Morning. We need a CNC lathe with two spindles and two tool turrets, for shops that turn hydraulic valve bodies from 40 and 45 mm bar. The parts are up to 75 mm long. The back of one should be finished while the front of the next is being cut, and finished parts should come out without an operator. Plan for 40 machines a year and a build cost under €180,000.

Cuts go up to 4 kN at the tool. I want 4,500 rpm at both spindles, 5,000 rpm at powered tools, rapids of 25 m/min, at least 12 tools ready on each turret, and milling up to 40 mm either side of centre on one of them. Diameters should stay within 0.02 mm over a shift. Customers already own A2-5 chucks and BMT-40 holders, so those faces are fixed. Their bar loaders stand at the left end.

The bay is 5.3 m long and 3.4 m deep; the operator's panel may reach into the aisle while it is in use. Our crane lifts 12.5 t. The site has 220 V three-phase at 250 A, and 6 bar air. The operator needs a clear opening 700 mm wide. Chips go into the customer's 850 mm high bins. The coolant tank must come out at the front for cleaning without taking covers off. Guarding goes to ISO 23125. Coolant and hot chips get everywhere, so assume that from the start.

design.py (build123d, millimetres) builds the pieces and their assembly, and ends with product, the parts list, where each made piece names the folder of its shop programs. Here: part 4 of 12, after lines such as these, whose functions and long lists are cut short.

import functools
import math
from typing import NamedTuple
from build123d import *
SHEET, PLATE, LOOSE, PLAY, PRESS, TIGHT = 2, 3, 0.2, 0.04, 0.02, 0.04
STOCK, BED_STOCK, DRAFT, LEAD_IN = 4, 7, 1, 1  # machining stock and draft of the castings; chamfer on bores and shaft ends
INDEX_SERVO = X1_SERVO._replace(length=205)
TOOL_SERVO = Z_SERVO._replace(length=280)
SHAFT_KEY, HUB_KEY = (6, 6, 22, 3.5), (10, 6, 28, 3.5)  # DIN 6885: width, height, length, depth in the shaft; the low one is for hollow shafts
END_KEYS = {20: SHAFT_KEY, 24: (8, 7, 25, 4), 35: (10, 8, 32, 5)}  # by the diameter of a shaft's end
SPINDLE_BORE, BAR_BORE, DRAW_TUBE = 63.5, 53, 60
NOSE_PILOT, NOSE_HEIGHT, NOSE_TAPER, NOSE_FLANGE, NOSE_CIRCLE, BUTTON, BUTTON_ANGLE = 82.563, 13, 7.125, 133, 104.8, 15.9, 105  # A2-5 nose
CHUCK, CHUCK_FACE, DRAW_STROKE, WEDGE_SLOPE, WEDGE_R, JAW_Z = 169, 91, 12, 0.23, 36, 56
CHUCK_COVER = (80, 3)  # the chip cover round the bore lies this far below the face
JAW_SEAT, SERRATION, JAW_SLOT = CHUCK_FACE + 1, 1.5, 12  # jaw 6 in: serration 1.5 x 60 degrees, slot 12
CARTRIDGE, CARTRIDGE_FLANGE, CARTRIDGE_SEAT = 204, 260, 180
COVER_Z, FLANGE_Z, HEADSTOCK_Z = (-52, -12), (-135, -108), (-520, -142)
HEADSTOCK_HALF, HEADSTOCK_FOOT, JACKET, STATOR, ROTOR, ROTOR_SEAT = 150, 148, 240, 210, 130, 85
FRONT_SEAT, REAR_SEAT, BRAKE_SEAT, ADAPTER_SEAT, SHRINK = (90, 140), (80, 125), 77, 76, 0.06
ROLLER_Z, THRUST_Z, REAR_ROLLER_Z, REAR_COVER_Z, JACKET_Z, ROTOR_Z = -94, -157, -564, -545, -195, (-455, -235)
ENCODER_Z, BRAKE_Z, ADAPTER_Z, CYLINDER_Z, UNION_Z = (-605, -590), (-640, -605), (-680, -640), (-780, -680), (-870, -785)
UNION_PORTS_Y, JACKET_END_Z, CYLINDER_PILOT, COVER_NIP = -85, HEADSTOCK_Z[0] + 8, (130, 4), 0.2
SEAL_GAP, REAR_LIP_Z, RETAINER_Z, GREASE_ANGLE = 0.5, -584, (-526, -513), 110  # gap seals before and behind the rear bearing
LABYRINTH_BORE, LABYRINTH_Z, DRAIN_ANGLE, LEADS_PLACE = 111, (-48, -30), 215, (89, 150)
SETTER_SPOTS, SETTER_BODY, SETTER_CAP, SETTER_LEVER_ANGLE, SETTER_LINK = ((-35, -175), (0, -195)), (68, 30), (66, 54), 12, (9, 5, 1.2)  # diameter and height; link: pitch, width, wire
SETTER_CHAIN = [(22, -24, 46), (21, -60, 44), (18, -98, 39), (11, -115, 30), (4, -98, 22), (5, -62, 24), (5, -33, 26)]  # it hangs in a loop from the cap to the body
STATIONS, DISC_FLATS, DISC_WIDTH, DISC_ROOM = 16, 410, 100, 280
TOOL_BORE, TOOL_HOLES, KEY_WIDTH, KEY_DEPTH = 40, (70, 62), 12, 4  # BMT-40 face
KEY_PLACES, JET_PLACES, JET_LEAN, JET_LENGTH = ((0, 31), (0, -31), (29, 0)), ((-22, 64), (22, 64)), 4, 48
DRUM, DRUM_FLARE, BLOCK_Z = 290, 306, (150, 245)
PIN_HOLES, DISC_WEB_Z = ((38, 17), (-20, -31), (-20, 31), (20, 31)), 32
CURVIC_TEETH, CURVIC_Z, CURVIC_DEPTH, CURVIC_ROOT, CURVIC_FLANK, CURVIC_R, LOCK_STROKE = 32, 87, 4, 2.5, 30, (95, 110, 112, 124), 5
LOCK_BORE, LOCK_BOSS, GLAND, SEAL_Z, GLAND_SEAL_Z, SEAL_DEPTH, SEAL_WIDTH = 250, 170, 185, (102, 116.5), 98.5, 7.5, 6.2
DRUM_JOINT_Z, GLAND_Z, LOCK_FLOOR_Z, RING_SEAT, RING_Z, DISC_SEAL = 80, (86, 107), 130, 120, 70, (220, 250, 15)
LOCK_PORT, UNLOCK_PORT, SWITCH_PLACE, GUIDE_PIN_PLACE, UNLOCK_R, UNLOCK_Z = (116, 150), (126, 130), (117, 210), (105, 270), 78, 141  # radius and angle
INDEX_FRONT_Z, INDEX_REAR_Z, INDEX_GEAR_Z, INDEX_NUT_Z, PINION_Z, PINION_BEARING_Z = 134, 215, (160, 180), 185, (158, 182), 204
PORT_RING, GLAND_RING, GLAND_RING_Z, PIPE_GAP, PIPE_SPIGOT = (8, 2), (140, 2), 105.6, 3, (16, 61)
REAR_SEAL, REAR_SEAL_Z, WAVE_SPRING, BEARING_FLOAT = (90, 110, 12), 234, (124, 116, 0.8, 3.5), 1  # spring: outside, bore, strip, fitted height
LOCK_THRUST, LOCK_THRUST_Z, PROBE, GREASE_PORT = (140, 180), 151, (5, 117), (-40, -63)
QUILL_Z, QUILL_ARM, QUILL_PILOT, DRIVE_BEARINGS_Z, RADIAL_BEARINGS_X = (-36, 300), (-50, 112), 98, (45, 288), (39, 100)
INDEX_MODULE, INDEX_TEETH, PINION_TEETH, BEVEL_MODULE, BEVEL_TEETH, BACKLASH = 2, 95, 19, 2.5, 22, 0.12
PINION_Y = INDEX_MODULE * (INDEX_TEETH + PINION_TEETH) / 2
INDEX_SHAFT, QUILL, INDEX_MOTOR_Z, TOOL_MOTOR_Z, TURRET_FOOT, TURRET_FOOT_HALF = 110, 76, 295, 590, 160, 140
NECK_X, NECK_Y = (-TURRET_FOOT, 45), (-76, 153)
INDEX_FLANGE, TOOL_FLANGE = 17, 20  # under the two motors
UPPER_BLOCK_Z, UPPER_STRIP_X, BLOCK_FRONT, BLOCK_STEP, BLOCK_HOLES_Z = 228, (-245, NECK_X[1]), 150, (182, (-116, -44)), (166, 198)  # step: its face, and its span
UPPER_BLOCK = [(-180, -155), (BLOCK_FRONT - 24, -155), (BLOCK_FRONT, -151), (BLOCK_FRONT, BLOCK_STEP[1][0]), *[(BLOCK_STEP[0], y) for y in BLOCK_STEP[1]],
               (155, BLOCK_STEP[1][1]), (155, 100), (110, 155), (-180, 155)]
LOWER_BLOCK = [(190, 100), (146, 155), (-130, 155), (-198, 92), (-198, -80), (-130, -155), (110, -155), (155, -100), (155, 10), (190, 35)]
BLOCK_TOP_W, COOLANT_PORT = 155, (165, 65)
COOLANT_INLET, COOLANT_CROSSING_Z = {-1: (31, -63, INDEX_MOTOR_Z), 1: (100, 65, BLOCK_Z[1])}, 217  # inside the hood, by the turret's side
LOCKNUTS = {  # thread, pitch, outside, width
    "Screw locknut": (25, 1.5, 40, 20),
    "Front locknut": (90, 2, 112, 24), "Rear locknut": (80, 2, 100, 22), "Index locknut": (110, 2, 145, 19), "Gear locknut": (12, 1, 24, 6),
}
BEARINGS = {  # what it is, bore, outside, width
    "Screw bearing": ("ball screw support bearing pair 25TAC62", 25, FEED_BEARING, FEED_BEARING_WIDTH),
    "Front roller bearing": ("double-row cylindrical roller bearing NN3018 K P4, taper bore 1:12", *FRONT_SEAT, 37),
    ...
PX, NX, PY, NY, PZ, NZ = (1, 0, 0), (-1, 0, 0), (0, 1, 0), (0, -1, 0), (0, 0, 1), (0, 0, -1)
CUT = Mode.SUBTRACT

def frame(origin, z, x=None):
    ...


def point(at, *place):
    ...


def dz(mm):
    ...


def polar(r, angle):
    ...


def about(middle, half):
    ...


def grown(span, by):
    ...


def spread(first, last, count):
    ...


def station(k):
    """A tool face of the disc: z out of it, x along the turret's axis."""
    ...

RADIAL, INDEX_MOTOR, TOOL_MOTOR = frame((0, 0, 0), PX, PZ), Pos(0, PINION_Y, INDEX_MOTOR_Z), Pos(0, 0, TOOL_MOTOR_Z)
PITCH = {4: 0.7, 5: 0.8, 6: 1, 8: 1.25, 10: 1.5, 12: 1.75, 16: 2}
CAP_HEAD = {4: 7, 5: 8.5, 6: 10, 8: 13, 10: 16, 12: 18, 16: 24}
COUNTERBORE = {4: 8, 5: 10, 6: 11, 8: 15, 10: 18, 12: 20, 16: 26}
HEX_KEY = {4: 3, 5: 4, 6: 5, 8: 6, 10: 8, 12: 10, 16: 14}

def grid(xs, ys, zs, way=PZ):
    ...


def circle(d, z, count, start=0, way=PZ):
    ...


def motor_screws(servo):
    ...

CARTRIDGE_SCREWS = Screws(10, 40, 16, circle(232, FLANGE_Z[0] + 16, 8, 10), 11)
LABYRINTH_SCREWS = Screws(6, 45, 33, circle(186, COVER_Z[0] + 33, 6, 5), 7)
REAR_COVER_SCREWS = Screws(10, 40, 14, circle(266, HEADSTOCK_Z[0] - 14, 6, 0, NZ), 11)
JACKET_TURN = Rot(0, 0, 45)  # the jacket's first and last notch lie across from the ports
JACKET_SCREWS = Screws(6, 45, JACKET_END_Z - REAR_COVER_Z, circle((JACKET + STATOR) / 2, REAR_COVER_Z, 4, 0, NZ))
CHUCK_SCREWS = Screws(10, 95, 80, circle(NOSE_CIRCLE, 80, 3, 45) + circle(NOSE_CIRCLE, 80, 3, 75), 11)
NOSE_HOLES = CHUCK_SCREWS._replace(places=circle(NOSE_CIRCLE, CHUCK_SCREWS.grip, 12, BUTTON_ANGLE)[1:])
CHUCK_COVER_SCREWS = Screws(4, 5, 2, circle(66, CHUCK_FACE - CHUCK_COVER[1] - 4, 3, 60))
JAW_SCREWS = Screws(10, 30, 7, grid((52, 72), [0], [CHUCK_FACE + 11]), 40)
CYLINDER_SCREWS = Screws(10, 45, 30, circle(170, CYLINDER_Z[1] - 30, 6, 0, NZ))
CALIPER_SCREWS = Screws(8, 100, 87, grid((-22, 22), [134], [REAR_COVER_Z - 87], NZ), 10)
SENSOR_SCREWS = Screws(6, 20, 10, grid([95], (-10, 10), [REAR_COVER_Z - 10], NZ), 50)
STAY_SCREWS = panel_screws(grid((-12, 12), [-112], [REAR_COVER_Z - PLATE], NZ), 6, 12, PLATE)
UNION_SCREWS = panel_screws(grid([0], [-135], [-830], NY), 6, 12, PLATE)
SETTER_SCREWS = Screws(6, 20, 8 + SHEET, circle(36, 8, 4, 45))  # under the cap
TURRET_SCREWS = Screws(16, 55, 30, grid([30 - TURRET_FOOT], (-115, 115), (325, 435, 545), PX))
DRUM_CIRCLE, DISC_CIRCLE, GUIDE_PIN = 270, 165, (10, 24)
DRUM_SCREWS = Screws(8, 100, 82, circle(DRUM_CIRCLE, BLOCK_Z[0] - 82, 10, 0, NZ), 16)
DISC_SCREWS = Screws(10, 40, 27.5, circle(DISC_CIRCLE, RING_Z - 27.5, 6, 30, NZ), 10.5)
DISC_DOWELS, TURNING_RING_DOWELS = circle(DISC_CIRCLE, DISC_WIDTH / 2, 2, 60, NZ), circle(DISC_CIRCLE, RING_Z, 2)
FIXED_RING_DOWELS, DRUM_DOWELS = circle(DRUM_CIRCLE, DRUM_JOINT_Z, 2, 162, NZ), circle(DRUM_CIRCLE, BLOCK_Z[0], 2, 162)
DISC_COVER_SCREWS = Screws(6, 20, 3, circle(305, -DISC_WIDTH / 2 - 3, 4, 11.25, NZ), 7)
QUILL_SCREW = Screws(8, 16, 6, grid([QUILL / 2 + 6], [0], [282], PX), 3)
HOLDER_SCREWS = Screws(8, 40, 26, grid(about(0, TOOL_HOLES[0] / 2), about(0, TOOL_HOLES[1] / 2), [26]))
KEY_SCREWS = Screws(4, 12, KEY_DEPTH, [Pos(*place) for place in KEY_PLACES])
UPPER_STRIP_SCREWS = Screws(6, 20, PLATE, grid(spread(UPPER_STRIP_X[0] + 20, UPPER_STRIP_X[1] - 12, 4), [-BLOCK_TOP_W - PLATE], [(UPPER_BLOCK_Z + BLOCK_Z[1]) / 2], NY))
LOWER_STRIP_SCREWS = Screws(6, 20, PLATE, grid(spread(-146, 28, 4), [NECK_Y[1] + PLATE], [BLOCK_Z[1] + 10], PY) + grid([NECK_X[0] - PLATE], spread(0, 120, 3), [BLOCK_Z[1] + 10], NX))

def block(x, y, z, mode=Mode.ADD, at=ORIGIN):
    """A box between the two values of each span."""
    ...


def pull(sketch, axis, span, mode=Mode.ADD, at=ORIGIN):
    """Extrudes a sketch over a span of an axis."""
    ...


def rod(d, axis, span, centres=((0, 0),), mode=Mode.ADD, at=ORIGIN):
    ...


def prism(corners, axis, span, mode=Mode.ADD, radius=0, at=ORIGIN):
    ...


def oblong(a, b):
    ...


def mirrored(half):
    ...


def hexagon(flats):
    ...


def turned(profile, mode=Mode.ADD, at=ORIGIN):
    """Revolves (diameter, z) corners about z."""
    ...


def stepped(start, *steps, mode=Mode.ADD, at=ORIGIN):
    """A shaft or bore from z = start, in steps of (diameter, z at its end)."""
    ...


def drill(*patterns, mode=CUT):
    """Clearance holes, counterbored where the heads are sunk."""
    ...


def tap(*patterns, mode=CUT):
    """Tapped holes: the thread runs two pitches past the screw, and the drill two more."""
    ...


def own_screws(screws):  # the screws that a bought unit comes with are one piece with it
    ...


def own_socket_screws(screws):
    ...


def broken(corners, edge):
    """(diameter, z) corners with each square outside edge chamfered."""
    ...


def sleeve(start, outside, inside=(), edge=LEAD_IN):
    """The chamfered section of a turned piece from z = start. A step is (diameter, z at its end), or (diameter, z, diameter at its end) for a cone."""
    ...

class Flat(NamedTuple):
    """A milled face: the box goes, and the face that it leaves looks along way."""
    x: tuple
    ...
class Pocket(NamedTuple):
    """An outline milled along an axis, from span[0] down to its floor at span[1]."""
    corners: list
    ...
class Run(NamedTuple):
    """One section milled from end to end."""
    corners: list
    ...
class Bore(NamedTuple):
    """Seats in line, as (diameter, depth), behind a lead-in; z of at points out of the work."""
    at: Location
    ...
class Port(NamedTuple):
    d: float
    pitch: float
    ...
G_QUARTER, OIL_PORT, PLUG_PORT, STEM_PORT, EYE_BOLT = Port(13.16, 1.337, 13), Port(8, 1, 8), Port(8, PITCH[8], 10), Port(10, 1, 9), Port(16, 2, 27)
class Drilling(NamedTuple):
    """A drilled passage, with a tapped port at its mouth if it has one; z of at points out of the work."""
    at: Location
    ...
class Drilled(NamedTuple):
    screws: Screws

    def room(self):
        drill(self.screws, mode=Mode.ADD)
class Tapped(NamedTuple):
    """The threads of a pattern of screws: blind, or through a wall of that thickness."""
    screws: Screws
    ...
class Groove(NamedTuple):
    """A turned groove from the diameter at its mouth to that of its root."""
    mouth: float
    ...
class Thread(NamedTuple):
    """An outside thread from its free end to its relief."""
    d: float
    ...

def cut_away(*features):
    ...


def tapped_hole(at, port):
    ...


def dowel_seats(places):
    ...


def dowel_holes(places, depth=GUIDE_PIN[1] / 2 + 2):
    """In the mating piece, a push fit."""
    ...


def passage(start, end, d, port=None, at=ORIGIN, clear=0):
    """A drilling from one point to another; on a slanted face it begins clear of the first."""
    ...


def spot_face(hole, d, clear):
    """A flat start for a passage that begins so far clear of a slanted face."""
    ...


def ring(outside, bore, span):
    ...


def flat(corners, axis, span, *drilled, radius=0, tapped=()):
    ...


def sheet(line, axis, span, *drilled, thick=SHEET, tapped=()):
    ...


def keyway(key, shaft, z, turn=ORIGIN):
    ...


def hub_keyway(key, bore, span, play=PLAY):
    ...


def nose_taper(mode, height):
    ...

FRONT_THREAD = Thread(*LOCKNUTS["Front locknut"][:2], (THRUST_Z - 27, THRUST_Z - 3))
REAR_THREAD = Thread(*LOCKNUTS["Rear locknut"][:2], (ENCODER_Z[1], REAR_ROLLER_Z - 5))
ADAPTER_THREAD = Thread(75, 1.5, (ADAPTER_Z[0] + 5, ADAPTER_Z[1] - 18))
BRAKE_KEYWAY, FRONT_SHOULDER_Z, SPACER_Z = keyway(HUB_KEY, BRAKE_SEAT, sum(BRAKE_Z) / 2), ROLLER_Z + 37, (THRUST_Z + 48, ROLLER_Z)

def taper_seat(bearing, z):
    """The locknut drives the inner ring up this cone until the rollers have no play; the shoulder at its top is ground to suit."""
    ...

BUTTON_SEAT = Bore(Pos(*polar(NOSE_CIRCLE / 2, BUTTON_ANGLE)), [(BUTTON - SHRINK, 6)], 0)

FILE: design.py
SPINDLE_SECTION = sleeve(ADAPTER_THREAD.span[0], [
    (ADAPTER_THREAD.d, ADAPTER_THREAD.relief.span[1]), (ADAPTER_SEAT - PLAY, ADAPTER_Z[1]), (BRAKE_SEAT + PRESS, ENCODER_Z[1]), (REAR_THREAD.d, REAR_THREAD.relief.span[1]),
    (REAR_SEAT[0] + PRESS / 2, REAR_ROLLER_Z), taper_seat("Rear roller bearing", REAR_ROLLER_Z),
    (ROTOR_SEAT + SHRINK, ROTOR_Z[1]), (ROTOR_SEAT + 2.5, FRONT_THREAD.span[0]), (FRONT_THREAD.d, FRONT_THREAD.relief.span[1]),
    (FRONT_SEAT[0] + PRESS / 2, ROLLER_Z), taper_seat("Front roller bearing", ROLLER_Z), (LABYRINTH_BORE - 1, -25), (NOSE_FLANGE, 0),
    (NOSE_PILOT, NOSE_HEIGHT, NOSE_PILOT - 2 * NOSE_HEIGHT * math.tan(math.radians(NOSE_TAPER)))], [(SPINDLE_BORE, NOSE_HEIGHT)])


def make_spindle():
    with BuildPart() as shaft:
        turned(SPINDLE_SECTION)
        cut_away(FRONT_THREAD.relief, REAR_THREAD.relief, ADAPTER_THREAD.relief, BRAKE_KEYWAY, Tapped(NOSE_HOLES), BUTTON_SEAT)
    return shaft.part


BUTTON_SECTION = sleeve(-6, [(BUTTON, 5)], edge=0.8)


def make_drive_button():
    with BuildPart() as button:
        turned(BUTTON_SECTION)
    return button.part


CARTRIDGE_FACE_Z = COVER_Z[0] - COVER_NIP  # the cover bears on the outer rings, not on this face
CARTRIDGE_SECTION = sleeve(-185, [(CARTRIDGE_SEAT - PLAY, FLANGE_Z[0]), (CARTRIDGE_FLANGE, FLANGE_Z[1]), (CARTRIDGE, CARTRIDGE_FACE_Z)], [(128, THRUST_Z), (FRONT_SEAT[1], CARTRIDGE_FACE_Z)])
CARTRIDGE_SEAM = Groove(CARTRIDGE, CARTRIDGE - 1.5, (-69, -67))
CARTRIDGE_JACKS = [tapped_hole(place, Port(8, PITCH[8], FLANGE_Z[1] - FLANGE_Z[0] + 3)) for place in circle(232, FLANGE_Z[1], 2, 32.5)]  # for jacking it out


def make_bearing_cartridge():
    with BuildPart() as cartridge:
        turned(CARTRIDGE_SECTION)
        cut_away(CARTRIDGE_SEAM, Drilled(CARTRIDGE_SCREWS), Tapped(LABYRINTH_SCREWS), *CARTRIDGE_JACKS)
    return cartridge.part


LABYRINTH_SECTION = sleeve(FRONT_SHOULDER_Z, [(FRONT_SEAT[1] - PLAY, COVER_Z[0]), (CARTRIDGE, COVER_Z[1])], [(124, COVER_Z[0]), (LABYRINTH_BORE, -26), (NOSE_FLANGE + 1, COVER_Z[1])])
LABYRINTH_GROOVES = [Groove(LABYRINTH_BORE, LABYRINTH_BORE + 8, about(z, 1.5)) for z in spread(*LABYRINTH_Z, 4)]
LABYRINTH_DRAIN = passage(*[(*polar(d / 2, DRAIN_ANGLE), LABYRINTH_Z[1] - 3) for d in (CARTRIDGE, LABYRINTH_BORE - 2)], 6)  # under the two outer grooves

def make_labyrinth_cover():
    with BuildPart() as cover:
        turned(LABYRINTH_SECTION)
        cut_away(*LABYRINTH_GROOVES, Drilled(LABYRINTH_SCREWS), LABYRINTH_DRAIN)
    return cover.part


INNER_SPACER_SECTION = sleeve(SPACER_Z[0], [(104, SPACER_Z[1])], [(FRONT_SEAT[0] + 2 * PLAY, SPACER_Z[1])], 0.5)
OUTER_SPACER_SECTION = sleeve(SPACER_Z[0], [(FRONT_SEAT[1] - 2 * PLAY, SPACER_Z[1])], [(126, SPACER_Z[1])], 0.5)


def make_inner_spacer():
    with BuildPart() as spacer:
        turned(INNER_SPACER_SECTION)
    return spacer.part


def make_outer_spacer():
    with BuildPart() as spacer:
        turned(OUTER_SPACER_SECTION)
    return spacer.part


REAR_FLANGE, REAR_LIP = 292, LOCKNUTS["Rear locknut"][2] + 2 * SEAL_GAP
REAR_HUB = 150
REAR_HOUSING_SECTION = sleeve(REAR_LIP_Z, [(REAR_HUB, REAR_COVER_Z), (REAR_FLANGE, HEADSTOCK_Z[0]), (JACKET - PRESS, JACKET_END_Z)],
                              [(REAR_LIP, REAR_ROLLER_Z - 3), (114, REAR_ROLLER_Z), (REAR_SEAT[1] - PRESS, JACKET_END_Z)])
REAR_LIP_GROOVES = [Groove(REAR_LIP, REAR_LIP + 5, about(REAR_LIP_Z + z, 1.5)) for z in (5.5, 11.5)]
REAR_GREASE_WAY = passage(*[(*polar(d / 2, GREASE_ANGLE), RETAINER_Z[0] - 2.5) for d in (REAR_FLANGE, REAR_SEAT[1] - 2)], 7, OIL_PORT)
RETAINER_SECTION = sleeve(RETAINER_Z[0], [(REAR_SEAT[1] - 2 * SEAL_GAP, RETAINER_Z[1])], [(ROTOR_SEAT + SHRINK - TIGHT, RETAINER_Z[1])], 0.5)
RETAINER_GROOVES = [Groove(REAR_SEAT[1] - 2 * SEAL_GAP, REAR_SEAT[1] - 6, about(RETAINER_Z[0] + z, 1)) for z in (4, 9)]
LEADS_HOLE = passage((*polar(*LEADS_PLACE), REAR_COVER_Z), (*polar(*LEADS_PLACE), JACKET_END_Z + 1), 24)  # for the stator's leads
REAR_HOUSING_HOLES = [Drilled(REAR_COVER_SCREWS), Drilled(JACKET_SCREWS.at(JACKET_TURN)), Tapped(CALIPER_SCREWS), Tapped(SENSOR_SCREWS), Tapped(STAY_SCREWS), LEADS_HOLE]


def make_rear_bearing_housing():
    """Its grooved lip is a labyrinth round the locknut's plain rim; a plugged drilling takes fresh grease to the rollers."""
    with BuildPart() as cover:
        turned(REAR_HOUSING_SECTION)
        cut_away(*REAR_HOUSING_HOLES, *REAR_LIP_GROOVES, REAR_GREASE_WAY)
    return cover.part


def make_grease_retainer():
    """Shrunk on the spindle; its grooved rim is the rear bearing's labyrinth toward the motor."""
    with BuildPart() as retainer:
        turned(RETAINER_SECTION)
        cut_away(*RETAINER_GROOVES)
    return retainer.part


def make_encoder_ring():
    return ring(128, BRAKE_SEAT, ENCODER_Z)


def make_encoder_head():
    return flat([(84, REAR_COVER_Z), (106, REAR_COVER_Z), (106, ENCODER_Z[0]), (64.3, ENCODER_Z[0]), (64.3, ENCODER_Z[1]), (84, ENCODER_Z[1])], "Y", (-18, 18), SENSOR_SCREWS)


BRAKE_DISC_SECTION = sleeve(BRAKE_Z[0], [(110, -625), (240, -615), (110, BRAKE_Z[1])], [(BRAKE_SEAT, BRAKE_Z[1])])
BRAKE_DISC_KEYWAY = hub_keyway(HUB_KEY, BRAKE_SEAT, BRAKE_Z)


def make_brake_disc():
    with BuildPart() as disc:
        turned(BRAKE_DISC_SECTION)
        cut_away(BRAKE_DISC_KEYWAY)
    return disc.part


def make_brake_caliper():
    with BuildPart() as caliper:
        prism(oblong((-38, 38), (88, 148)), "Z", (REAR_COVER_Z - CALIPER_SCREWS.grip - CALIPER_SCREWS.sunk, REAR_COVER_Z), radius=10)
        rod(244, "Z", (-625.3, -614.7), mode=CUT)
        drill(CALIPER_SCREWS)
    return caliper.part


ADAPTER_HUB = 105
ADAPTER_SECTION = sleeve(ADAPTER_Z[0], [(190, ADAPTER_Z[0] + 20), (ADAPTER_HUB, ADAPTER_Z[1])],
                         [(CYLINDER_PILOT[0], ADAPTER_THREAD.span[0]), (ADAPTER_THREAD.d, ADAPTER_THREAD.span[1]), (ADAPTER_SEAT, ADAPTER_Z[1])])
ADAPTER_LOCK = tapped_hole(frame((ADAPTER_HUB / 2, 0, ADAPTER_Z[1] - 8), PX), PLUG_PORT._replace(depth=17))


def make_cylinder_adapter():
    with BuildPart() as adapter:
        turned(ADAPTER_SECTION)
        cut_away(Tapped(CYLINDER_SCREWS, 20), ADAPTER_LOCK)
    return adapter.part


def make_chuck_cylinder():
    pilot_end = CYLINDER_Z[1] + CYLINDER_PILOT[1]
    with BuildPart() as body:
        stepped(UNION_Z[0], (90, CYLINDER_Z[0]), (150, CYLINDER_Z[1] - 30), (190, CYLINDER_Z[1]), (CYLINDER_PILOT[0] - PRESS / 2, pilot_end))
        stepped(UNION_Z[0], (70 + 2 * PLAY, -750 - DRAW_STROKE / 2), (135 + 2 * PLAY, -725 + DRAW_STROKE / 2), (70 + 2 * PLAY, pilot_end), mode=CUT)
        own_screws(CYLINDER_SCREWS)
    return body.part


def make_chuck_piston():
    with BuildPart() as piston:
        stepped(-860, (70, -750), (135, -725), (70, -690))
        stepped(-860, (BAR_BORE, -720), (DRAW_TUBE, -690), mode=CUT)
    return piston.part


def make_rotary_union():
    with BuildPart() as union:
        add(ring(150, 90 + 2 * PLAY, UNION_Z))
        block((-25, 25), (-135 + PLATE, -65), grown(UNION_Z, -10))
        prism([(-80, UNION_PORTS_Y), (80, UNION_PORTS_Y), (80, -50), (-80, -50)], "Z", grown(UNION_Z, -10))
        tap(UNION_SCREWS)
    return union.part


def make_union_stay():
    return sheet([(-135, UNION_Z[0] + 10), (-135, REAR_COVER_Z), (-98, REAR_COVER_Z)], "X", (-25, 25), STAY_SCREWS, UNION_SCREWS, thick=PLATE)


DRAW_THREADS = (Thread(DRAW_TUBE, 2, (-720, -686)), Thread(DRAW_TUBE, 2, (44, 22)))
DRAW_TUBE_SECTION = sleeve(DRAW_THREADS[0].span[0], [(DRAW_TUBE, DRAW_THREADS[1].span[0])], [(BAR_BORE, DRAW_THREADS[1].span[0])])


def make_draw_tube():
    with BuildPart() as tube:
        turned(DRAW_TUBE_SECTION)
    return tube.part


JAWS = [Rot(0, 0, 120 * k) for k in range(3)]


def wedge(inner, outer, z):
    """A strip of the wedge's slope, as (r, z)."""
    return [(WEDGE_R + r - WEDGE_SLOPE * (height - JAW_Z), height) for r, height in oblong((inner, outer), z)]


def make_chuck_body():
    with BuildPart() as body:
        turned([(BAR_BORE, 0), (150, 0), (150, 10), (CHUCK, 10), (CHUCK, CHUCK_FACE - 1.5), (CHUCK - 3, CHUCK_FACE), (BAR_BORE, CHUCK_FACE)])
        nose_taper(CUT, NOSE_HEIGHT + 1)
        rod(72 + 2 * PLAY, "Z", (0, 78), mode=CUT)
        block((0, 50.5), (-21.5, 21.5), (20, 78), CUT, JAWS)
        block((0, CHUCK), about(0, 13 + PLAY), (JAW_Z - PLAY, CHUCK_FACE), CUT, JAWS)
        block((0, CHUCK), about(0, 20 + PLAY), grown((60, 72), PLAY), CUT, JAWS)
        block((62, CHUCK), (-5, 5), (CHUCK_FACE - 2, CHUCK_FACE), CUT, [jaw * Rot(0, 0, 60) for jaw in JAWS])
        rod(8, "Z", (CHUCK_FACE - 12, CHUCK_FACE), [polar(70, 120 * k + a) for k in range(3) for a in (38, 82)], CUT)
        rod(BUTTON + 0.4, "Z", (0, 6.5), [polar(NOSE_CIRCLE / 2, BUTTON_ANGLE)], CUT)
        rod(CHUCK_COVER[0], "Z", (CHUCK_FACE - CHUCK_COVER[1], CHUCK_FACE), mode=CUT)
        drill(CHUCK_SCREWS)
        stepped(0, (COUNTERBORE[CHUCK_COVER_SCREWS.d], CHUCK_COVER_SCREWS.d), mode=CUT, at=CHUCK_COVER_SCREWS.places)
        own_socket_screws(CHUCK_COVER_SCREWS)
        own_socket_screws(CHUCK_SCREWS)
    return body.part


def make_chuck_wedge():
    with BuildPart() as plunger:
        rod(72, "Z", (26, 72))
        block((0, 50), (-21, 21), (26, 72), at=JAWS)
        stepped(26, (DRAW_TUBE, 44), (BAR_BORE, 72), mode=CUT)
        for jaw in JAWS:
            prism(wedge(-PLAY, 30, (48, 72)), "Y", about(0, 13 + PLAY), CUT, at=jaw)
            prism(wedge(-PLAY, 6 + PLAY, (48, 72)), "Y", about(0, 17 + PLAY), CUT, at=jaw)
    return plunger.part


def serrate(way):
    """Cuts the serration into a jaw, taking away what lies that way from it."""
    half = 0.45
    flank = half * math.tan(math.radians(30))
    teeth = [(SERRATION * (k + side / 4) + rise * side * -flank, JAW_SEAT + rise * half) for k in range(14, 60) for side, rise in ((-1, -1), (-1, 1), (1, 1), (1, -1))]
    prism([*teeth, (teeth[-1][0] + 1, JAW_SEAT - half), *[(x, JAW_SEAT + 2 * way) for x in (teeth[-1][0] + 1, teeth[0][0])]], "Y", (-16, 16), CUT)


def make_master_jaw():
    slope = wedge(0, 6, (JAW_Z, 76))
    with BuildPart() as jaw:
        prism([slope[0], (82, JAW_Z), (82, JAW_SEAT + 1), (slope[3][0], JAW_SEAT + 1), slope[3]], "Y", (-13, 13))
        serrate(1)
        block((43, 81), about(0, JAW_SLOT / 2 - PRESS), (JAW_SEAT - 1, JAW_SEAT + 3))  # the T-nut is one piece with it
        prism(slope, "Y", (-17, 17))
        block((53, 81), (-20, 20), (60, 72))
        rod(10, "X", (79, 82), [(0, 66)], CUT)
        turned([(0, 0), (4, 0), (4, 1), (6, 2), (6, 3), (3, 4.5), (0, 4.5)], at=frame((79, 0, 66), PX))  # grease nipple
        tap(JAW_SCREWS)
    return jaw.part


def make_top_jaw():
    seat = JAW_SEAT
    with BuildPart() as jaw:
        prism([(22, seat - 1), (88, seat - 1), (88, seat + 20), (63, seat + 20), (63, seat + 31), (42, seat + 31), (42, seat + 42), (22, seat + 42)], "Y", (-15.5, 15.5))
        chamfer(jaw.edges().filter_by(Axis.Z).group_by(Axis.X)[0], 9)
        block((22, 23), (-15.5, 15.5), (-0.75, 0.75), CUT, [Pos(0, 0, z) for z in spread(seat + 7, seat + 35, 5)])
        serrate(-1)
        block((36, 88), about(0, JAW_SLOT / 2), (seat - 1, seat + 4), CUT)
        drill(JAW_SCREWS, JAW_SCREWS._replace(places=[Pos(-20, 0) * JAW_SCREWS.places[0]]))  # the third hole serves when the jaw is turned round
        own_socket_screws(JAW_SCREWS)
    return jaw.part


def chain_links(path):
    """Oval links along a line, each turned square to the last."""
    pitch, width, wire = SETTER_LINK
    line = Edge.make_spline([Vector(spot) for spot in path])
    spots = [line @ along for along in spread(0, 1, round(line.length / pitch) + 1)]
    for k, (a, b) in enumerate(zip(spots, spots[1:])):
        length = (b - a).length + 1.6 * wire
        with BuildSketch() as link:
            SlotOverall(length, width)
            SlotOverall(length - 2 * wire, width - 2 * wire, mode=CUT)
        pull(link.sketch, "Z", about(0, wire / 2), at=Plane((a + b) / 2, b - a, (b - a).cross(Vector(PZ) + Vector(PX) / 2)).location * Rot(90 * (k % 2), 0, 0))


def make_tool_setter_base():  # body, cap, lever and chain are one piece
    """The lever clamps the cap, or the setting arm in its place; the chain keeps the cap from falling into the chips."""
    (body, seam), (cap, top), lever = SETTER_BODY, SETTER_CAP, Rot(0, 0, -SETTER_LEVER_ANGLE)
    knee, tip = Vector(0, -50, 11), Vector(0, -86, 50)
    with BuildPart() as base:
        turned([(0, 0), (body, 0), (body, seam - 1), (body - 2, seam), (cap - 6, seam), (cap - 6, seam + 1.5), (cap, seam + 1.5), (cap, top, 3), (0, top)])
        turned([(0, body / 2 - 4), (13, body / 2 - 4), (13, 38), (17, 41), (15, 56, 2), (0, 56)], at=lever * frame((0, 0, knee.Z), NY))
        turned([(0, 0), (8, 0), (11, (tip - knee).length, 3), (0, (tip - knee).length)], at=lever * Plane(knee, z_dir=tip - knee).location)
        chain_links(SETTER_CHAIN)
        own_screws(SETTER_SCREWS)
    return base.part


# ================================================================ turret unit
def flank_angle(teeth, r, module=INDEX_MODULE):
    """Half the angle that an involute tooth takes up at radius r."""
    pitch_r, pressure = module * teeth / 2, math.radians(20)
    here = math.acos(min(1, pitch_r * math.cos(pressure) / r))
    return math.degrees((math.pi * module / 2 - BACKLASH) / (2 * pitch_r) + math.tan(pressure) - pressure - math.tan(here) + here)


def tooth_gap(teeth):
    """The involute gap that follows a tooth on +x."""
    pitch_r, middle = INDEX_MODULE * teeth / 2, 180 / teeth
    root, tip = pitch_r - 1.25 * INDEX_MODULE, pitch_r + 1.15 * INDEX_MODULE
    start = max(root, pitch_r * math.cos(math.radians(20)))
    foot, mouth = (about(middle, middle - flank_angle(teeth, r)) for r in (start, tip))
    with BuildSketch() as gap:
        with BuildLine():
            for side, angle in zip((-1, 1), foot):
                ThreePointArc(*[polar(r, middle + side * (middle - flank_angle(teeth, r))) for r in (start, pitch_r, tip)])
                if start > root:
                    Line(polar(root, angle), polar(start, angle))
            Line(*[polar(tip, angle) for angle in mouth])
            Line(*[polar(root, angle) for angle in foot])
        make_face()
    return gap.sketch


def face_teeth(inner, outer, way, phase):
    """Cuts a rim into coupling teeth with straight flanks about the plane CURVIC_Z, pointing along way."""
    root, tip, lean = -CURVIC_ROOT, CURVIC_DEPTH / 2, math.tan(math.radians(CURVIC_FLANK))
    with BuildPart(mode=Mode.PRIVATE) as gap:
        block((inner - 3, outer + 1), (-12, 12), (root, tip))
        for side in (-1, 1):
            flank = Plane((0, side * PLAY / 2, 0), z_dir=(0, -side, lean))
            split(bisect_by=Plane(Rot(0, 0, side * 90 / CURVIC_TEETH) * flank.location))
    add([Pos(0, 0, CURVIC_Z) * Rot(0, 0, 360 * (k + phase) / CURVIC_TEETH) * Rot(90 - 90 * way, 0, 0) * gap.part for k in range(CURVIC_TEETH)], mode=CUT)


def turret_casting(front, front_end=BLOCK_Z[1]):
    sole, end = -TURRET_FOOT - STOCK, TOOL_MOTOR_Z + STOCK
    foot_top, foot = TURRET_SCREWS.grip - TURRET_FOOT + STOCK, TURRET_FOOT_HALF + STOCK
    with BuildPart() as housing:
        prism(front, "Z", (BLOCK_Z[0] - STOCK, front_end), radius=3)
        if front_end < BLOCK_Z[1]:  # behind a short block: the flange under the shutter's strip, and a boss round the rear bearing
            prism(oblong(UPPER_STRIP_X, about(0, BLOCK_TOP_W)), "Z", (front_end, BLOCK_Z[1]), radius=3)
            rod(BEARINGS["Index rear bearing"][2] + 25, "Z", (front_end, BLOCK_Z[1]))
        prism([*oblong((sole, NECK_X[1]), NECK_Y)[:3], (sole, NECK_Y[1], 12)], "Z", (BLOCK_Z[1], INDEX_MOTOR_Z), radius=3)
        # foot, spine and motor flanges
        spine = mirrored([(foot, sole, 3), (foot, foot_top, 3), (45, foot_top, 3), (45, 45, 16)])
        prism([(x, y, r) for y, x, r in spine], "Z", (INDEX_MOTOR_Z - 15, end))
        prism(oblong((-66, 66), (-66, 66)), "Z", (-INDEX_FLANGE, STOCK), radius=10, at=INDEX_MOTOR)
        prism(oblong((-90, 90), (-90, 90)), "Z", (-TOOL_FLANGE, STOCK), radius=10, at=TOOL_MOTOR)
        prism(oblong((-113, -50), (325, 545)), "Y", (-45, 45), CUT, 20)
        prism(oblong((-25, 25), (475, 550)), "X", (0, 45), CUT, 8)  # window for the coupling's key
        stepped(BLOCK_Z[0] - STOCK, (202, 184), (144, 204), (102, 242), (66, TOOL_MOTOR_Z - 115), (74, end), mode=CUT)  # wider again behind, for the coupling
    return housing.part


def turret_ports():
    """Oil to lock and to unlock: in at the neck's back, out through an O-ring under the lock cylinder."""
    return [passage((*polar(*port), INDEX_MOTOR_Z), (*polar(*port), BLOCK_Z[1] - 25), 8, G_QUARTER) for port in (LOCK_PORT, UNLOCK_PORT)]


WAVE_SPRING_Z = INDEX_REAR_Z + BEARINGS["Index rear bearing"][3]
GEAR_ROOM_FILLER = passage((*GREASE_PORT, INDEX_MOTOR_Z), (*GREASE_PORT, INDEX_REAR_Z - 10), 7, OIL_PORT)  # grease for the index gears


def coolant_ways(side):
    """In from behind, across by a plugged drilling, and forward to the pipe that feeds the working station."""
    x, y, z = COOLANT_INLET[side]
    face = max(corner[0] for corner in (UPPER_BLOCK if side < 0 else LOWER_BLOCK))
    return [passage((x, y, z), (x, y, COOLANT_CROSSING_Z - 2), 8, G_QUARTER), passage((face, y, COOLANT_CROSSING_Z), (x, y, COOLANT_CROSSING_Z), 7, OIL_PORT),
            passage(*[(COOLANT_PORT[0], side * COOLANT_PORT[1], z) for z in (BLOCK_Z[0], COOLANT_CROSSING_Z + 2)], 10)]


def turret_cuts(side, strip_screws):
    wide, face, length = about(0, 230), BLOCK_Z[0], (INDEX_MOTOR_Z, TOOL_MOTOR_Z + 30)
    motor = motor_screws(INDEX_SERVO).at(INDEX_MOTOR)
    *outer, in_neck, beside = motor.places
    pinion_seat, quill_mouth = BEARINGS["Pinion bearing"][2] - PRESS / 2, REAR_SEAL_Z + REAR_SEAL[2] + 4
    seats = ((210, 188), (152, 208), (BEARINGS["Index rear bearing"][2] + PRESS, WAVE_SPRING_Z + WAVE_SPRING[3]), (REAR_SEAL[1], REAR_SEAL_Z + REAR_SEAL[2]), (REAR_SEAL[0] + 6, quill_mouth))

    def front(x, y):
        return frame((x, y, face), NZ)

    cuts = [Flat((-TURRET_FOOT - 10, -TURRET_FOOT), wide, (BLOCK_Z[1], length[1]), NX), Flat(wide, wide, (face - 10, face), NZ), Flat(wide, wide, (TOOL_MOTOR_Z, length[1]), PZ),
            *[Run(oblong((-TURRET_FOOT - 1, 40 - TURRET_FOOT), (edge * TURRET_FOOT_HALF, edge * (TURRET_FOOT_HALF + 10))), "Z", (start, length[1])) for edge, start in ((-1, length[0] - 20), (1, length[0]))],
            Run(oblong((-67, 90), (0, 10)), "X", (-70, 90), INDEX_MOTOR),
            # gear room, bearing seats and the quill's seat
            Bore(front(0, 0), [(d, z - face) for d, z in (*seats, (QUILL, QUILL_Z[1]))], 0),
            Bore(frame((0, 0, quill_mouth), NZ), [(QUILL, 1)]), Bore(TOOL_MOTOR, [(TOOL_SERVO.spigot + PLAY, 5)], 0), Bore(front(0, PINION_Y), [(54, PINION_BEARING_Z - face + 1)], 0),
            Bore(INDEX_MOTOR, [(INDEX_SERVO.spigot + PLAY, 7), (BEARINGS["Pinion bearing"][2] + 1, INDEX_MOTOR_Z - PINION_BEARING_Z - 25), (pinion_seat, INDEX_MOTOR_Z - PINION_BEARING_Z)], 0),
            *[Drilling(Pos(place.position.X, place.position.Y, TOOL_MOTOR_Z), 16, 21) for place in (in_neck, beside)],  # for a long key
            Bore(front(COOLANT_PORT[0], side * COOLANT_PORT[1]), [(20, 15)]), *coolant_ways(side)[::2], *turret_ports(), Drilling(front(*polar(*SWITCH_PLACE)), 16, INDEX_MOTOR_Z - face)]
    for place in (GREASE_PORT, COOLANT_INLET[side][:2])[:1 + (side < 0)]:
        cuts.insert(3, Drilling(Pos(*place, TOOL_MOTOR_Z), 20, 21))  # lets the drill and tap through the motor flange
    for port in (LOCK_PORT, UNLOCK_PORT):
        cuts += [Drilling(front(*polar(*port)), 7, 72), Bore(front(*polar(*port)), [(PORT_RING[0] + 2 * PORT_RING[1] + 0.5, 0.75 * PORT_RING[1])], 0)]
    top, up, (step, (shelf, _)) = [side * BLOCK_TOP_W], (0, side, 0), BLOCK_STEP
    pair_x, back_x, eyes_x, eyes_z = (110, -115, (-25, 25), 208) if side > 0 else (104, -155, (-55, 0), 212)
    mouths = [Drilling(place, 10, 8) for place in grid([pair_x], top, BLOCK_HOLES_Z, up) + grid([back_x], top, BLOCK_HOLES_Z[:1], up)]
    if side < 0:  # a pair in the front, in the top of the step and in its face
        pairs = grid([BLOCK_FRONT], [-141], BLOCK_HOLES_Z, PX) + grid([step - 20], [shelf], BLOCK_HOLES_Z, up) + grid([step], [shelf + 12], BLOCK_HOLES_Z, PX)
        mouths += [Drilling(place, d, 6) for place, d in zip(pairs, (12, 12, 8, 8, 12, 10))]
    eyes = [tapped_hole(place, Port(10, PITCH[10], 18)) for place in grid(eyes_x, top, [eyes_z], up)]  # for a lifting bracket
    return [*cuts, *mouths, *eyes, Drilled(TURRET_SCREWS._replace(sunk=STOCK)), Drilled(QUILL_SCREW._replace(grip=10)), Tapped(DRUM_SCREWS), Tapped(strip_screws),
            *dowel_holes(DRUM_DOWELS), GEAR_ROOM_FILLER,
            Tapped(motor._replace(places=[in_neck])), Tapped(motor._replace(places=[*outer, beside]), INDEX_FLANGE), Tapped(motor_screws(TOOL_SERVO).at(TOOL_MOTOR), TOOL_FLANGE)]


def make_upper_turret_housing():
    with BuildPart() as housing:
        add(turret_casting(UPPER_BLOCK, UPPER_BLOCK_Z))
        cut_away(*turret_cuts(-1, UPPER_STRIP_SCREWS), coolant_ways(-1)[1])
    return housing.part


def make_lower_turret_housing():
    with BuildPart() as housing:
        add(turret_casting(LOWER_BLOCK))
        cut_away(*turret_cuts(1, LOWER_STRIP_SCREWS), coolant_ways(1)[1])
    return housing.part


DISC_SECTION = sleeve(-DISC_WIDTH / 2, [(DISC_FLATS + 11, DISC_WIDTH / 2)], [(DISC_ROOM, DISC_WEB_Z), (INDEX_SHAFT, DISC_WIDTH / 2)])


def station_cuts(k, side):
    """A BMT-40 face with its keyways, and the passage that brings it coolant while it is the working station."""
    face, half, key = station(k), DISC_WIDTH / 2 + 10, about(0, KEY_WIDTH / 2)
    outlet = Drilling(face * Pos(PIN_HOLES[1][0], side * PIN_HOLES[1][1]), 6, 30)
    inlet = (Rot(0, 0, 360 * k / STATIONS) * Pos(COOLANT_PORT[0], side * COOLANT_PORT[1], DISC_WIDTH / 2)).position
    feed = passage(tuple(inlet), point(outlet.at, 0, 0, 3 - outlet.depth), 5.8, clear=2.2)
    return [Flat((-half, half), (-half, half), (0, 10), PZ, face), Pocket(oblong((-half, half), key), "Z", (1, -KEY_DEPTH), at=face),
            Pocket(oblong(key, (-half, half)), "Z", (1, -KEY_DEPTH), at=face), Bore(face, [(TOOL_BORE, (DISC_FLATS - DISC_ROOM) / 2 + 5)], 0),
            *[Drilling(face * Pos(*place), 8, 14) for place in PIN_HOLES], Tapped(HOLDER_SCREWS.at(face)), Tapped(KEY_SCREWS.at(face)),
            outlet, spot_face(feed, 8, 2.2), feed]


DISC_HOLES = [Drilled(DISC_SCREWS), Tapped(DISC_COVER_SCREWS), *dowel_holes(DISC_DOWELS)]


def make_tool_disc(side):
    """side: where the coolant pipe stands; the two turrets mirror each other."""
    with BuildPart() as disc:
        turned(DISC_SECTION)
        cut_away(*[cut for k in range(STATIONS) for cut in station_cuts(k, side)], *DISC_HOLES)
    return disc.part


DISC_COVER_SECTION = [(d, z - DISC_WIDTH / 2) for d, z in ((0, -6), (250, -6), (258, -10), (350, -10), (356, -7), (356, 0), (DISC_ROOM - 0.1, 0), (DISC_ROOM - 0.1, 2), (DISC_ROOM - 2.1, 3), (0, 3))]


def make_disc_cover():
    with BuildPart() as cover:
        turned(DISC_COVER_SECTION)
        drill(DISC_COVER_SCREWS)
    return cover.part


def station_keys(play=PLAY):  # the keys are one with what they locate
    side = about(0, (KEY_WIDTH - play) / 2)
    block(side, side, about(0, KEY_DEPTH), at=[Pos(*place) for place in KEY_PLACES])


def sealed_spigot():  # its O-ring is one piece with it
    body = TOOL_BORE - LOOSE
    turned([(0, -20), (body - 2, -20), (body, -18), (body, -13), (TOOL_BORE, -12), (body, -11), (body, 0), (0, 0)])


def make_station_plug():  # the blank, its O-ring, the station's keys and their screws are one piece
    """A slip fit, held by the keys' screws and drawn out by its M6 thread."""
    head = CAP_HEAD[KEY_SCREWS.d]
    with BuildPart() as plug:
        sealed_spigot()
        turned([(0, 0), (6, 0), (6, -12), (0, -13.8)], CUT)
        block((15, 26), (-3, 3), (-KEY_DEPTH, -2), at=[Rot(0, 0, turn) for turn in (-90, 0, 90)])
        station_keys(LOOSE)
        rod(head + 1, "Z", (0, KEY_DEPTH), KEY_PLACES, CUT)
        own_screws(KEY_SCREWS)
        for place in KEY_SCREWS.places:
            prism(hexagon(HEX_KEY[KEY_SCREWS.d]), "Z", (1.5, KEY_DEPTH), CUT, at=place)
    return plug.part


INDEX_THREAD, INDEX_KEY_Z = Thread(*LOCKNUTS["Index locknut"][:2], (INDEX_NUT_Z + 23, INDEX_NUT_Z + 2)), 168.5
INDEX_KEYWAY = keyway(HUB_KEY, INDEX_SHAFT, INDEX_KEY_Z, Rot(0, 0, 90))
INDEX_SPINDLE_SECTION = sleeve(DISC_WEB_Z + 4, [
    (INDEX_SHAFT - PLAY, DISC_WIDTH / 2), (DISC_SEAL[0], RING_Z), (RING_SEAT + PRESS, CURVIC_Z), (RING_SEAT - 1, INDEX_FRONT_Z), (INDEX_SHAFT + PRESS / 2, INDEX_THREAD.relief.span[1]),
    (INDEX_THREAD.d, INDEX_THREAD.span[0]), (INDEX_SHAFT - 3, INDEX_REAR_Z), (BEARINGS["Index rear bearing"][1] + PRESS / 2, INDEX_REAR_Z + 15),
    (REAR_SEAL[0], REAR_SEAL_Z + REAR_SEAL[2])], [(QUILL + 4, REAR_SEAL_Z + REAR_SEAL[2])])


def make_index_spindle():
    with BuildPart() as shaft:
        turned(INDEX_SPINDLE_SECTION)
        cut_away(INDEX_THREAD.relief, INDEX_KEYWAY, Drilled(DISC_SCREWS), *dowel_seats(DISC_DOWELS + TURNING_RING_DOWELS))
    return shaft.part


TOOTH_TIP_Z, TOOTH_ROOT_Z = CURVIC_Z + CURVIC_DEPTH / 2, CURVIC_Z - CURVIC_ROOT
TURNING_RING_SECTION = sleeve(RING_Z, [(2 * CURVIC_R[1], TOOTH_TIP_Z)], [(RING_SEAT, TOOTH_ROOT_Z - 0.5), (2 * CURVIC_R[0], TOOTH_TIP_Z)], 0.5)
FIXED_RING_SECTION = sleeve(DISC_WIDTH / 2 + 2, [(DRUM, DRUM_JOINT_Z), (LOCK_BORE - PLAY, TOOTH_ROOT_Z - 0.5), (2 * CURVIC_R[3], TOOTH_TIP_Z)],
                            [(DISC_SEAL[1], DISC_WIDTH / 2 + 2 + DISC_SEAL[2]), (2 * CURVIC_R[2], TOOTH_TIP_Z)], 0.5)
TURNING_RING_HOLES = Tapped(DISC_SCREWS, TOOTH_ROOT_Z - RING_Z)
TURNING_RING_PINS = dowel_holes(TURNING_RING_DOWELS, CURVIC_Z - RING_Z)


def make_turning_ring():
    with BuildPart() as coupling:
        turned(TURNING_RING_SECTION)
        face_teeth(*CURVIC_R[:2], 1, 0)
        cut_away(TURNING_RING_HOLES, *TURNING_RING_PINS)
    return coupling.part


def make_fixed_ring():
    with BuildPart() as coupling:
        turned(FIXED_RING_SECTION)
        face_teeth(*CURVIC_R[2:], 1, 0)
        cut_away(Drilled(DRUM_SCREWS), *dowel_holes(FIXED_RING_DOWELS))
    return coupling.part


def seal_groove(running, way, z):
    return Groove(running, running + 2 * way * SEAL_DEPTH, about(z, SEAL_WIDTH / 2 + 0.1))


LOCK_PISTON_BACK_Z = LOCK_FLOOR_Z - LOCK_STROKE
LOCK_PISTON_SECTION = sleeve(CURVIC_Z - CURVIC_DEPTH / 2, [(2 * CURVIC_R[3], CURVIC_Z + CURVIC_ROOT + 0.5), (LOCK_BORE - 2 * PLAY, LOCK_PISTON_BACK_Z)],
                             [(2 * CURVIC_R[0], CURVIC_Z + CURVIC_ROOT + 0.5), (GLAND, GLAND_Z[1] + 1), (LOCK_BOSS + 2 * PLAY, LOCK_PISTON_BACK_Z)])

LOCK_PISTON_GROOVES = [seal_groove(LOCK_BORE, -1, SEAL_Z[0]), seal_groove(LOCK_BOSS, 1, SEAL_Z[1])]
GUIDE_PIN_SEAT, = dowel_seats([frame((*polar(*GUIDE_PIN_PLACE), LOCK_FLOOR_Z), NZ)])
GUIDE_PIN_HOLE = Drilling(Pos(*polar(*GUIDE_PIN_PLACE), LOCK_PISTON_BACK_Z), GUIDE_PIN[0] + 0.5, 14)
PROBE_HOLE = Drilling(Pos(*polar(*SWITCH_PLACE), LOCK_PISTON_BACK_Z), PROBE[0] + 1, LOCK_FLOOR_Z - PROBE[1] + 1)


def make_lock_piston():
    """Oil behind it drives its teeth into both rings; oil between its step and the gland draws it back."""
    with BuildPart() as piston:
        turned(LOCK_PISTON_SECTION)
        face_teeth(CURVIC_R[0], CURVIC_R[3], -1, 0.5)
        cut_away(*LOCK_PISTON_GROOVES, GUIDE_PIN_HOLE, PROBE_HOLE)
    return piston.part


GLAND_THREAD, GLAND_GROOVE = Thread(135, 2, (GLAND_Z[0] + 1, GLAND_Z[1] - 10)), seal_groove(GLAND, -1, GLAND_SEAL_Z)
GLAND_SECTION = sleeve(GLAND_Z[0], [(GLAND - 6, TOOTH_TIP_Z + 2), (GLAND - 2 * PLAY, GLAND_Z[1] - 2), (150, GLAND_Z[1])],
                       [(GLAND_THREAD.d, GLAND_THREAD.span[1] + 2), (GLAND_RING[0] + 2 * PLAY, 2 * GLAND_RING_Z - GLAND_Z[1]), (GLAND_RING[0] + 1.6 * GLAND_RING[1], GLAND_Z[1])], 0.5)
GLAND_HOLES = [Drilling(place, 6, 6) for place in circle(160, GLAND_Z[0], 2, 0, NZ)]  # for a pin spanner


def make_lock_gland():
    """Screwed home with thread lock; an O-ring keeps the oil from its thread."""
    with BuildPart() as gland:
        turned(GLAND_SECTION)
        cut_away(GLAND_GROOVE, *GLAND_HOLES)
    return gland.part


INDEX_FRONT_SEAT = BEARINGS["Index front bearing"][2] + PRESS  # the outer ring floats in its seat
LOCK_CYLINDER_SECTION = broken([
    (LOCK_BORE, DRUM_JOINT_Z), (DRUM, DRUM_JOINT_Z), (DRUM, 118), (DRUM_FLARE, 128), (DRUM_FLARE, BLOCK_Z[0]), (210 - PLAY, BLOCK_Z[0]), (210 - PLAY, BLOCK_Z[0] + 5),
    (LOCK_THRUST[1] + LOOSE, BLOCK_Z[0] + 5), (LOCK_THRUST[1] + LOOSE, LOCK_THRUST_Z), (INDEX_FRONT_SEAT, LOCK_THRUST_Z),
    (INDEX_FRONT_SEAT, INDEX_FRONT_Z - BEARING_FLOAT), (129, INDEX_FRONT_Z - BEARING_FLOAT), (129, INDEX_FRONT_Z - 3), (RING_SEAT + 4, INDEX_FRONT_Z - 3), (RING_SEAT + 4, GLAND_THREAD.span[0]),
    (GLAND_THREAD.d, GLAND_THREAD.span[0]), (GLAND_THREAD.d, GLAND_THREAD.relief.span[1]), (GLAND_RING[0], GLAND_THREAD.relief.span[1]), (GLAND_RING[0], GLAND_Z[1]),
    (LOCK_BOSS, GLAND_Z[1]), (LOCK_BOSS, LOCK_FLOOR_Z), (LOCK_BORE, LOCK_FLOOR_Z)], LEAD_IN)
UNLOCK_CROSSING = passage(*[(*polar(r, UNLOCK_PORT[1]), UNLOCK_Z) for r in (DRUM_FLARE / 2, UNLOCK_R - 1)], 6, OIL_PORT)
LOCK_CYLINDER_HOLES = [
    Drilled(DRUM_SCREWS), GUIDE_PIN_SEAT, Drilling(frame((*polar(UNLOCK_R, UNLOCK_PORT[1]), GLAND_Z[1]), NZ), 5, UNLOCK_Z - GLAND_Z[1]),
    Drilling(Pos(*polar(*UNLOCK_PORT), BLOCK_Z[0]), 5, BLOCK_Z[0] - UNLOCK_Z), Drilling(Pos(*polar(*LOCK_PORT), BLOCK_Z[0]), 6, BLOCK_Z[0] - LOCK_FLOOR_Z + 1),
    tapped_hole(Pos(*polar(*SWITCH_PLACE), BLOCK_Z[0]), Port(12, 1, BLOCK_Z[0] - LOCK_FLOOR_Z + 2))]


def make_lock_cylinder():
    with BuildPart() as drum:
        turned(LOCK_CYLINDER_SECTION)
        cut_away(GLAND_THREAD.relief, *LOCK_CYLINDER_HOLES, UNLOCK_CROSSING, *dowel_seats(FIXED_RING_DOWELS + DRUM_DOWELS))
    return drum.part


def make_lock_switch():
    """Its probe stands in a hole of the piston and reads the whole stroke; z = 0 is its sealing collar."""
    with BuildPart() as switch:
        stepped(PROBE[1] - BLOCK_Z[0], (PROBE[0], LOCK_FLOOR_Z + 0.5 - BLOCK_Z[0]), (12, 0), (15, 3), (11, 45))
        prism(hexagon(13), "Z", (3, 12))
    return switch.part


def make_lock_thrust_bearing():
    """Between the index gear and the lock cylinder, the spindle's only end stop: it takes the piston's push on the turning ring back into the cylinder.
    Its housing washer is ground at assembly until the teeth of the turning ring stand level with those of the fixed ring."""
    return ring(LOCK_THRUST[1], LOCK_THRUST[0], (LOCK_THRUST_Z, INDEX_GEAR_Z[0]))


def make_wave_spring():
    """Behind the rear bearing's sliding outer ring; it holds the spindle against the thrust bearing. Its crests stand 0.2 into both."""
    outside, bore, strip, height = WAVE_SPRING
    middle, rise = (height - strip) / 2, (height - strip) / 2 + LOOSE
    rims = [Edge.make_spline([Vector(*polar(d / 2, angle), middle + rise * math.cos(math.radians(6 * angle))) for angle in range(0, 360, 10)], periodic=True) for d in (outside, bore)]
    with BuildPart() as spring:
        add(Solid.extrude(Face.make_surface_from_curves(*rims), Vector(dz(strip))))
    return spring.part


INDEX_GEAR_SECTION = sleeve(BLOCK_Z[0], [(124, BLOCK_Z[0] + 3), (134, INDEX_GEAR_Z[0]), (INDEX_MODULE * (INDEX_TEETH + 2), INDEX_GEAR_Z[1]), (134, INDEX_NUT_Z)], [(INDEX_SHAFT, INDEX_NUT_Z)], 0.5)
INDEX_GEAR_KEYWAY = hub_keyway(HUB_KEY, INDEX_SHAFT, (BLOCK_Z[0], INDEX_NUT_Z))


def hob(teeth, span):
    gap = extrude(Plane.XY.offset(span[0]) * tooth_gap(teeth), span[1] - span[0], PZ, mode=Mode.PRIVATE)
    with PolarLocations(0, teeth):
        add(gap, mode=CUT)


def make_index_gear():
    with BuildPart() as gear:
        turned(INDEX_GEAR_SECTION)
        hob(INDEX_TEETH, INDEX_GEAR_Z)
        cut_away(INDEX_GEAR_KEYWAY)
    return gear.part


PINION_END_Z, PINION_SEAT = INDEX_MOTOR_Z - 10, BEARINGS["Pinion bearing"][1]
PINION_SOCKET, PINION_NECK = (INDEX_SERVO.shaft + PRESS, INDEX_MOTOR_Z - INDEX_SERVO.shaft_length - 3), Groove(PINION_SEAT + 4, 32, (PINION_Z[1], PINION_BEARING_Z - 4))
PINION_SECTION = [*sleeve(PINION_Z[0], [(INDEX_MODULE * (PINION_TEETH + 2), PINION_NECK.span[1]), (PINION_NECK.mouth, PINION_BEARING_Z), (PINION_SEAT + PRESS / 2, PINION_BEARING_Z + 24),
                                        (PINION_SEAT - 1, PINION_END_Z)], edge=0.5)[:-1],
                  (PINION_SOCKET[0] + 2 * LEAD_IN, PINION_END_Z), (PINION_SOCKET[0], PINION_END_Z - LEAD_IN), PINION_SOCKET, (0, PINION_SOCKET[1])]
PINION_KEYWAY = hub_keyway(END_KEYS[INDEX_SERVO.shaft], INDEX_SERVO.shaft, (INDEX_MOTOR_Z - INDEX_SERVO.shaft_length + 2, PINION_END_Z), LOOSE)


def make_index_pinion():
    """It runs in its own bearings; the motor's keyed shaft slips into its socket."""
    with BuildPart() as pinion:
        turned(PINION_SECTION)
        hob(PINION_TEETH, PINION_Z)
        cut_away(PINION_NECK, PINION_KEYWAY)
    return pinion.part


QUILL_CORE = [(50, 34), (41, QUILL_Z[1] + STOCK)]


def drive_quill_blank():
    """The outside of the casting, parted in the plane of its two axes; its end faces are coned for draft."""
    low, high = grown(QUILL_Z, 3)
    back, tip = grown(QUILL_ARM, 3)
    with BuildPart() as blank:
        turned([(0, low - 2.5), (QUILL_PILOT + 6, low + 1), (QUILL_PILOT + 6, 29), (72, 38), (72, 226), (QUILL + 6, 234), (QUILL + 6, high - 1), (0, high + 2.5)])
        turned([(0, back - 2), (70, back), (70, 46), (60, 52), (60, tip), (0, tip + 2)], at=RADIAL)
    return blank.part
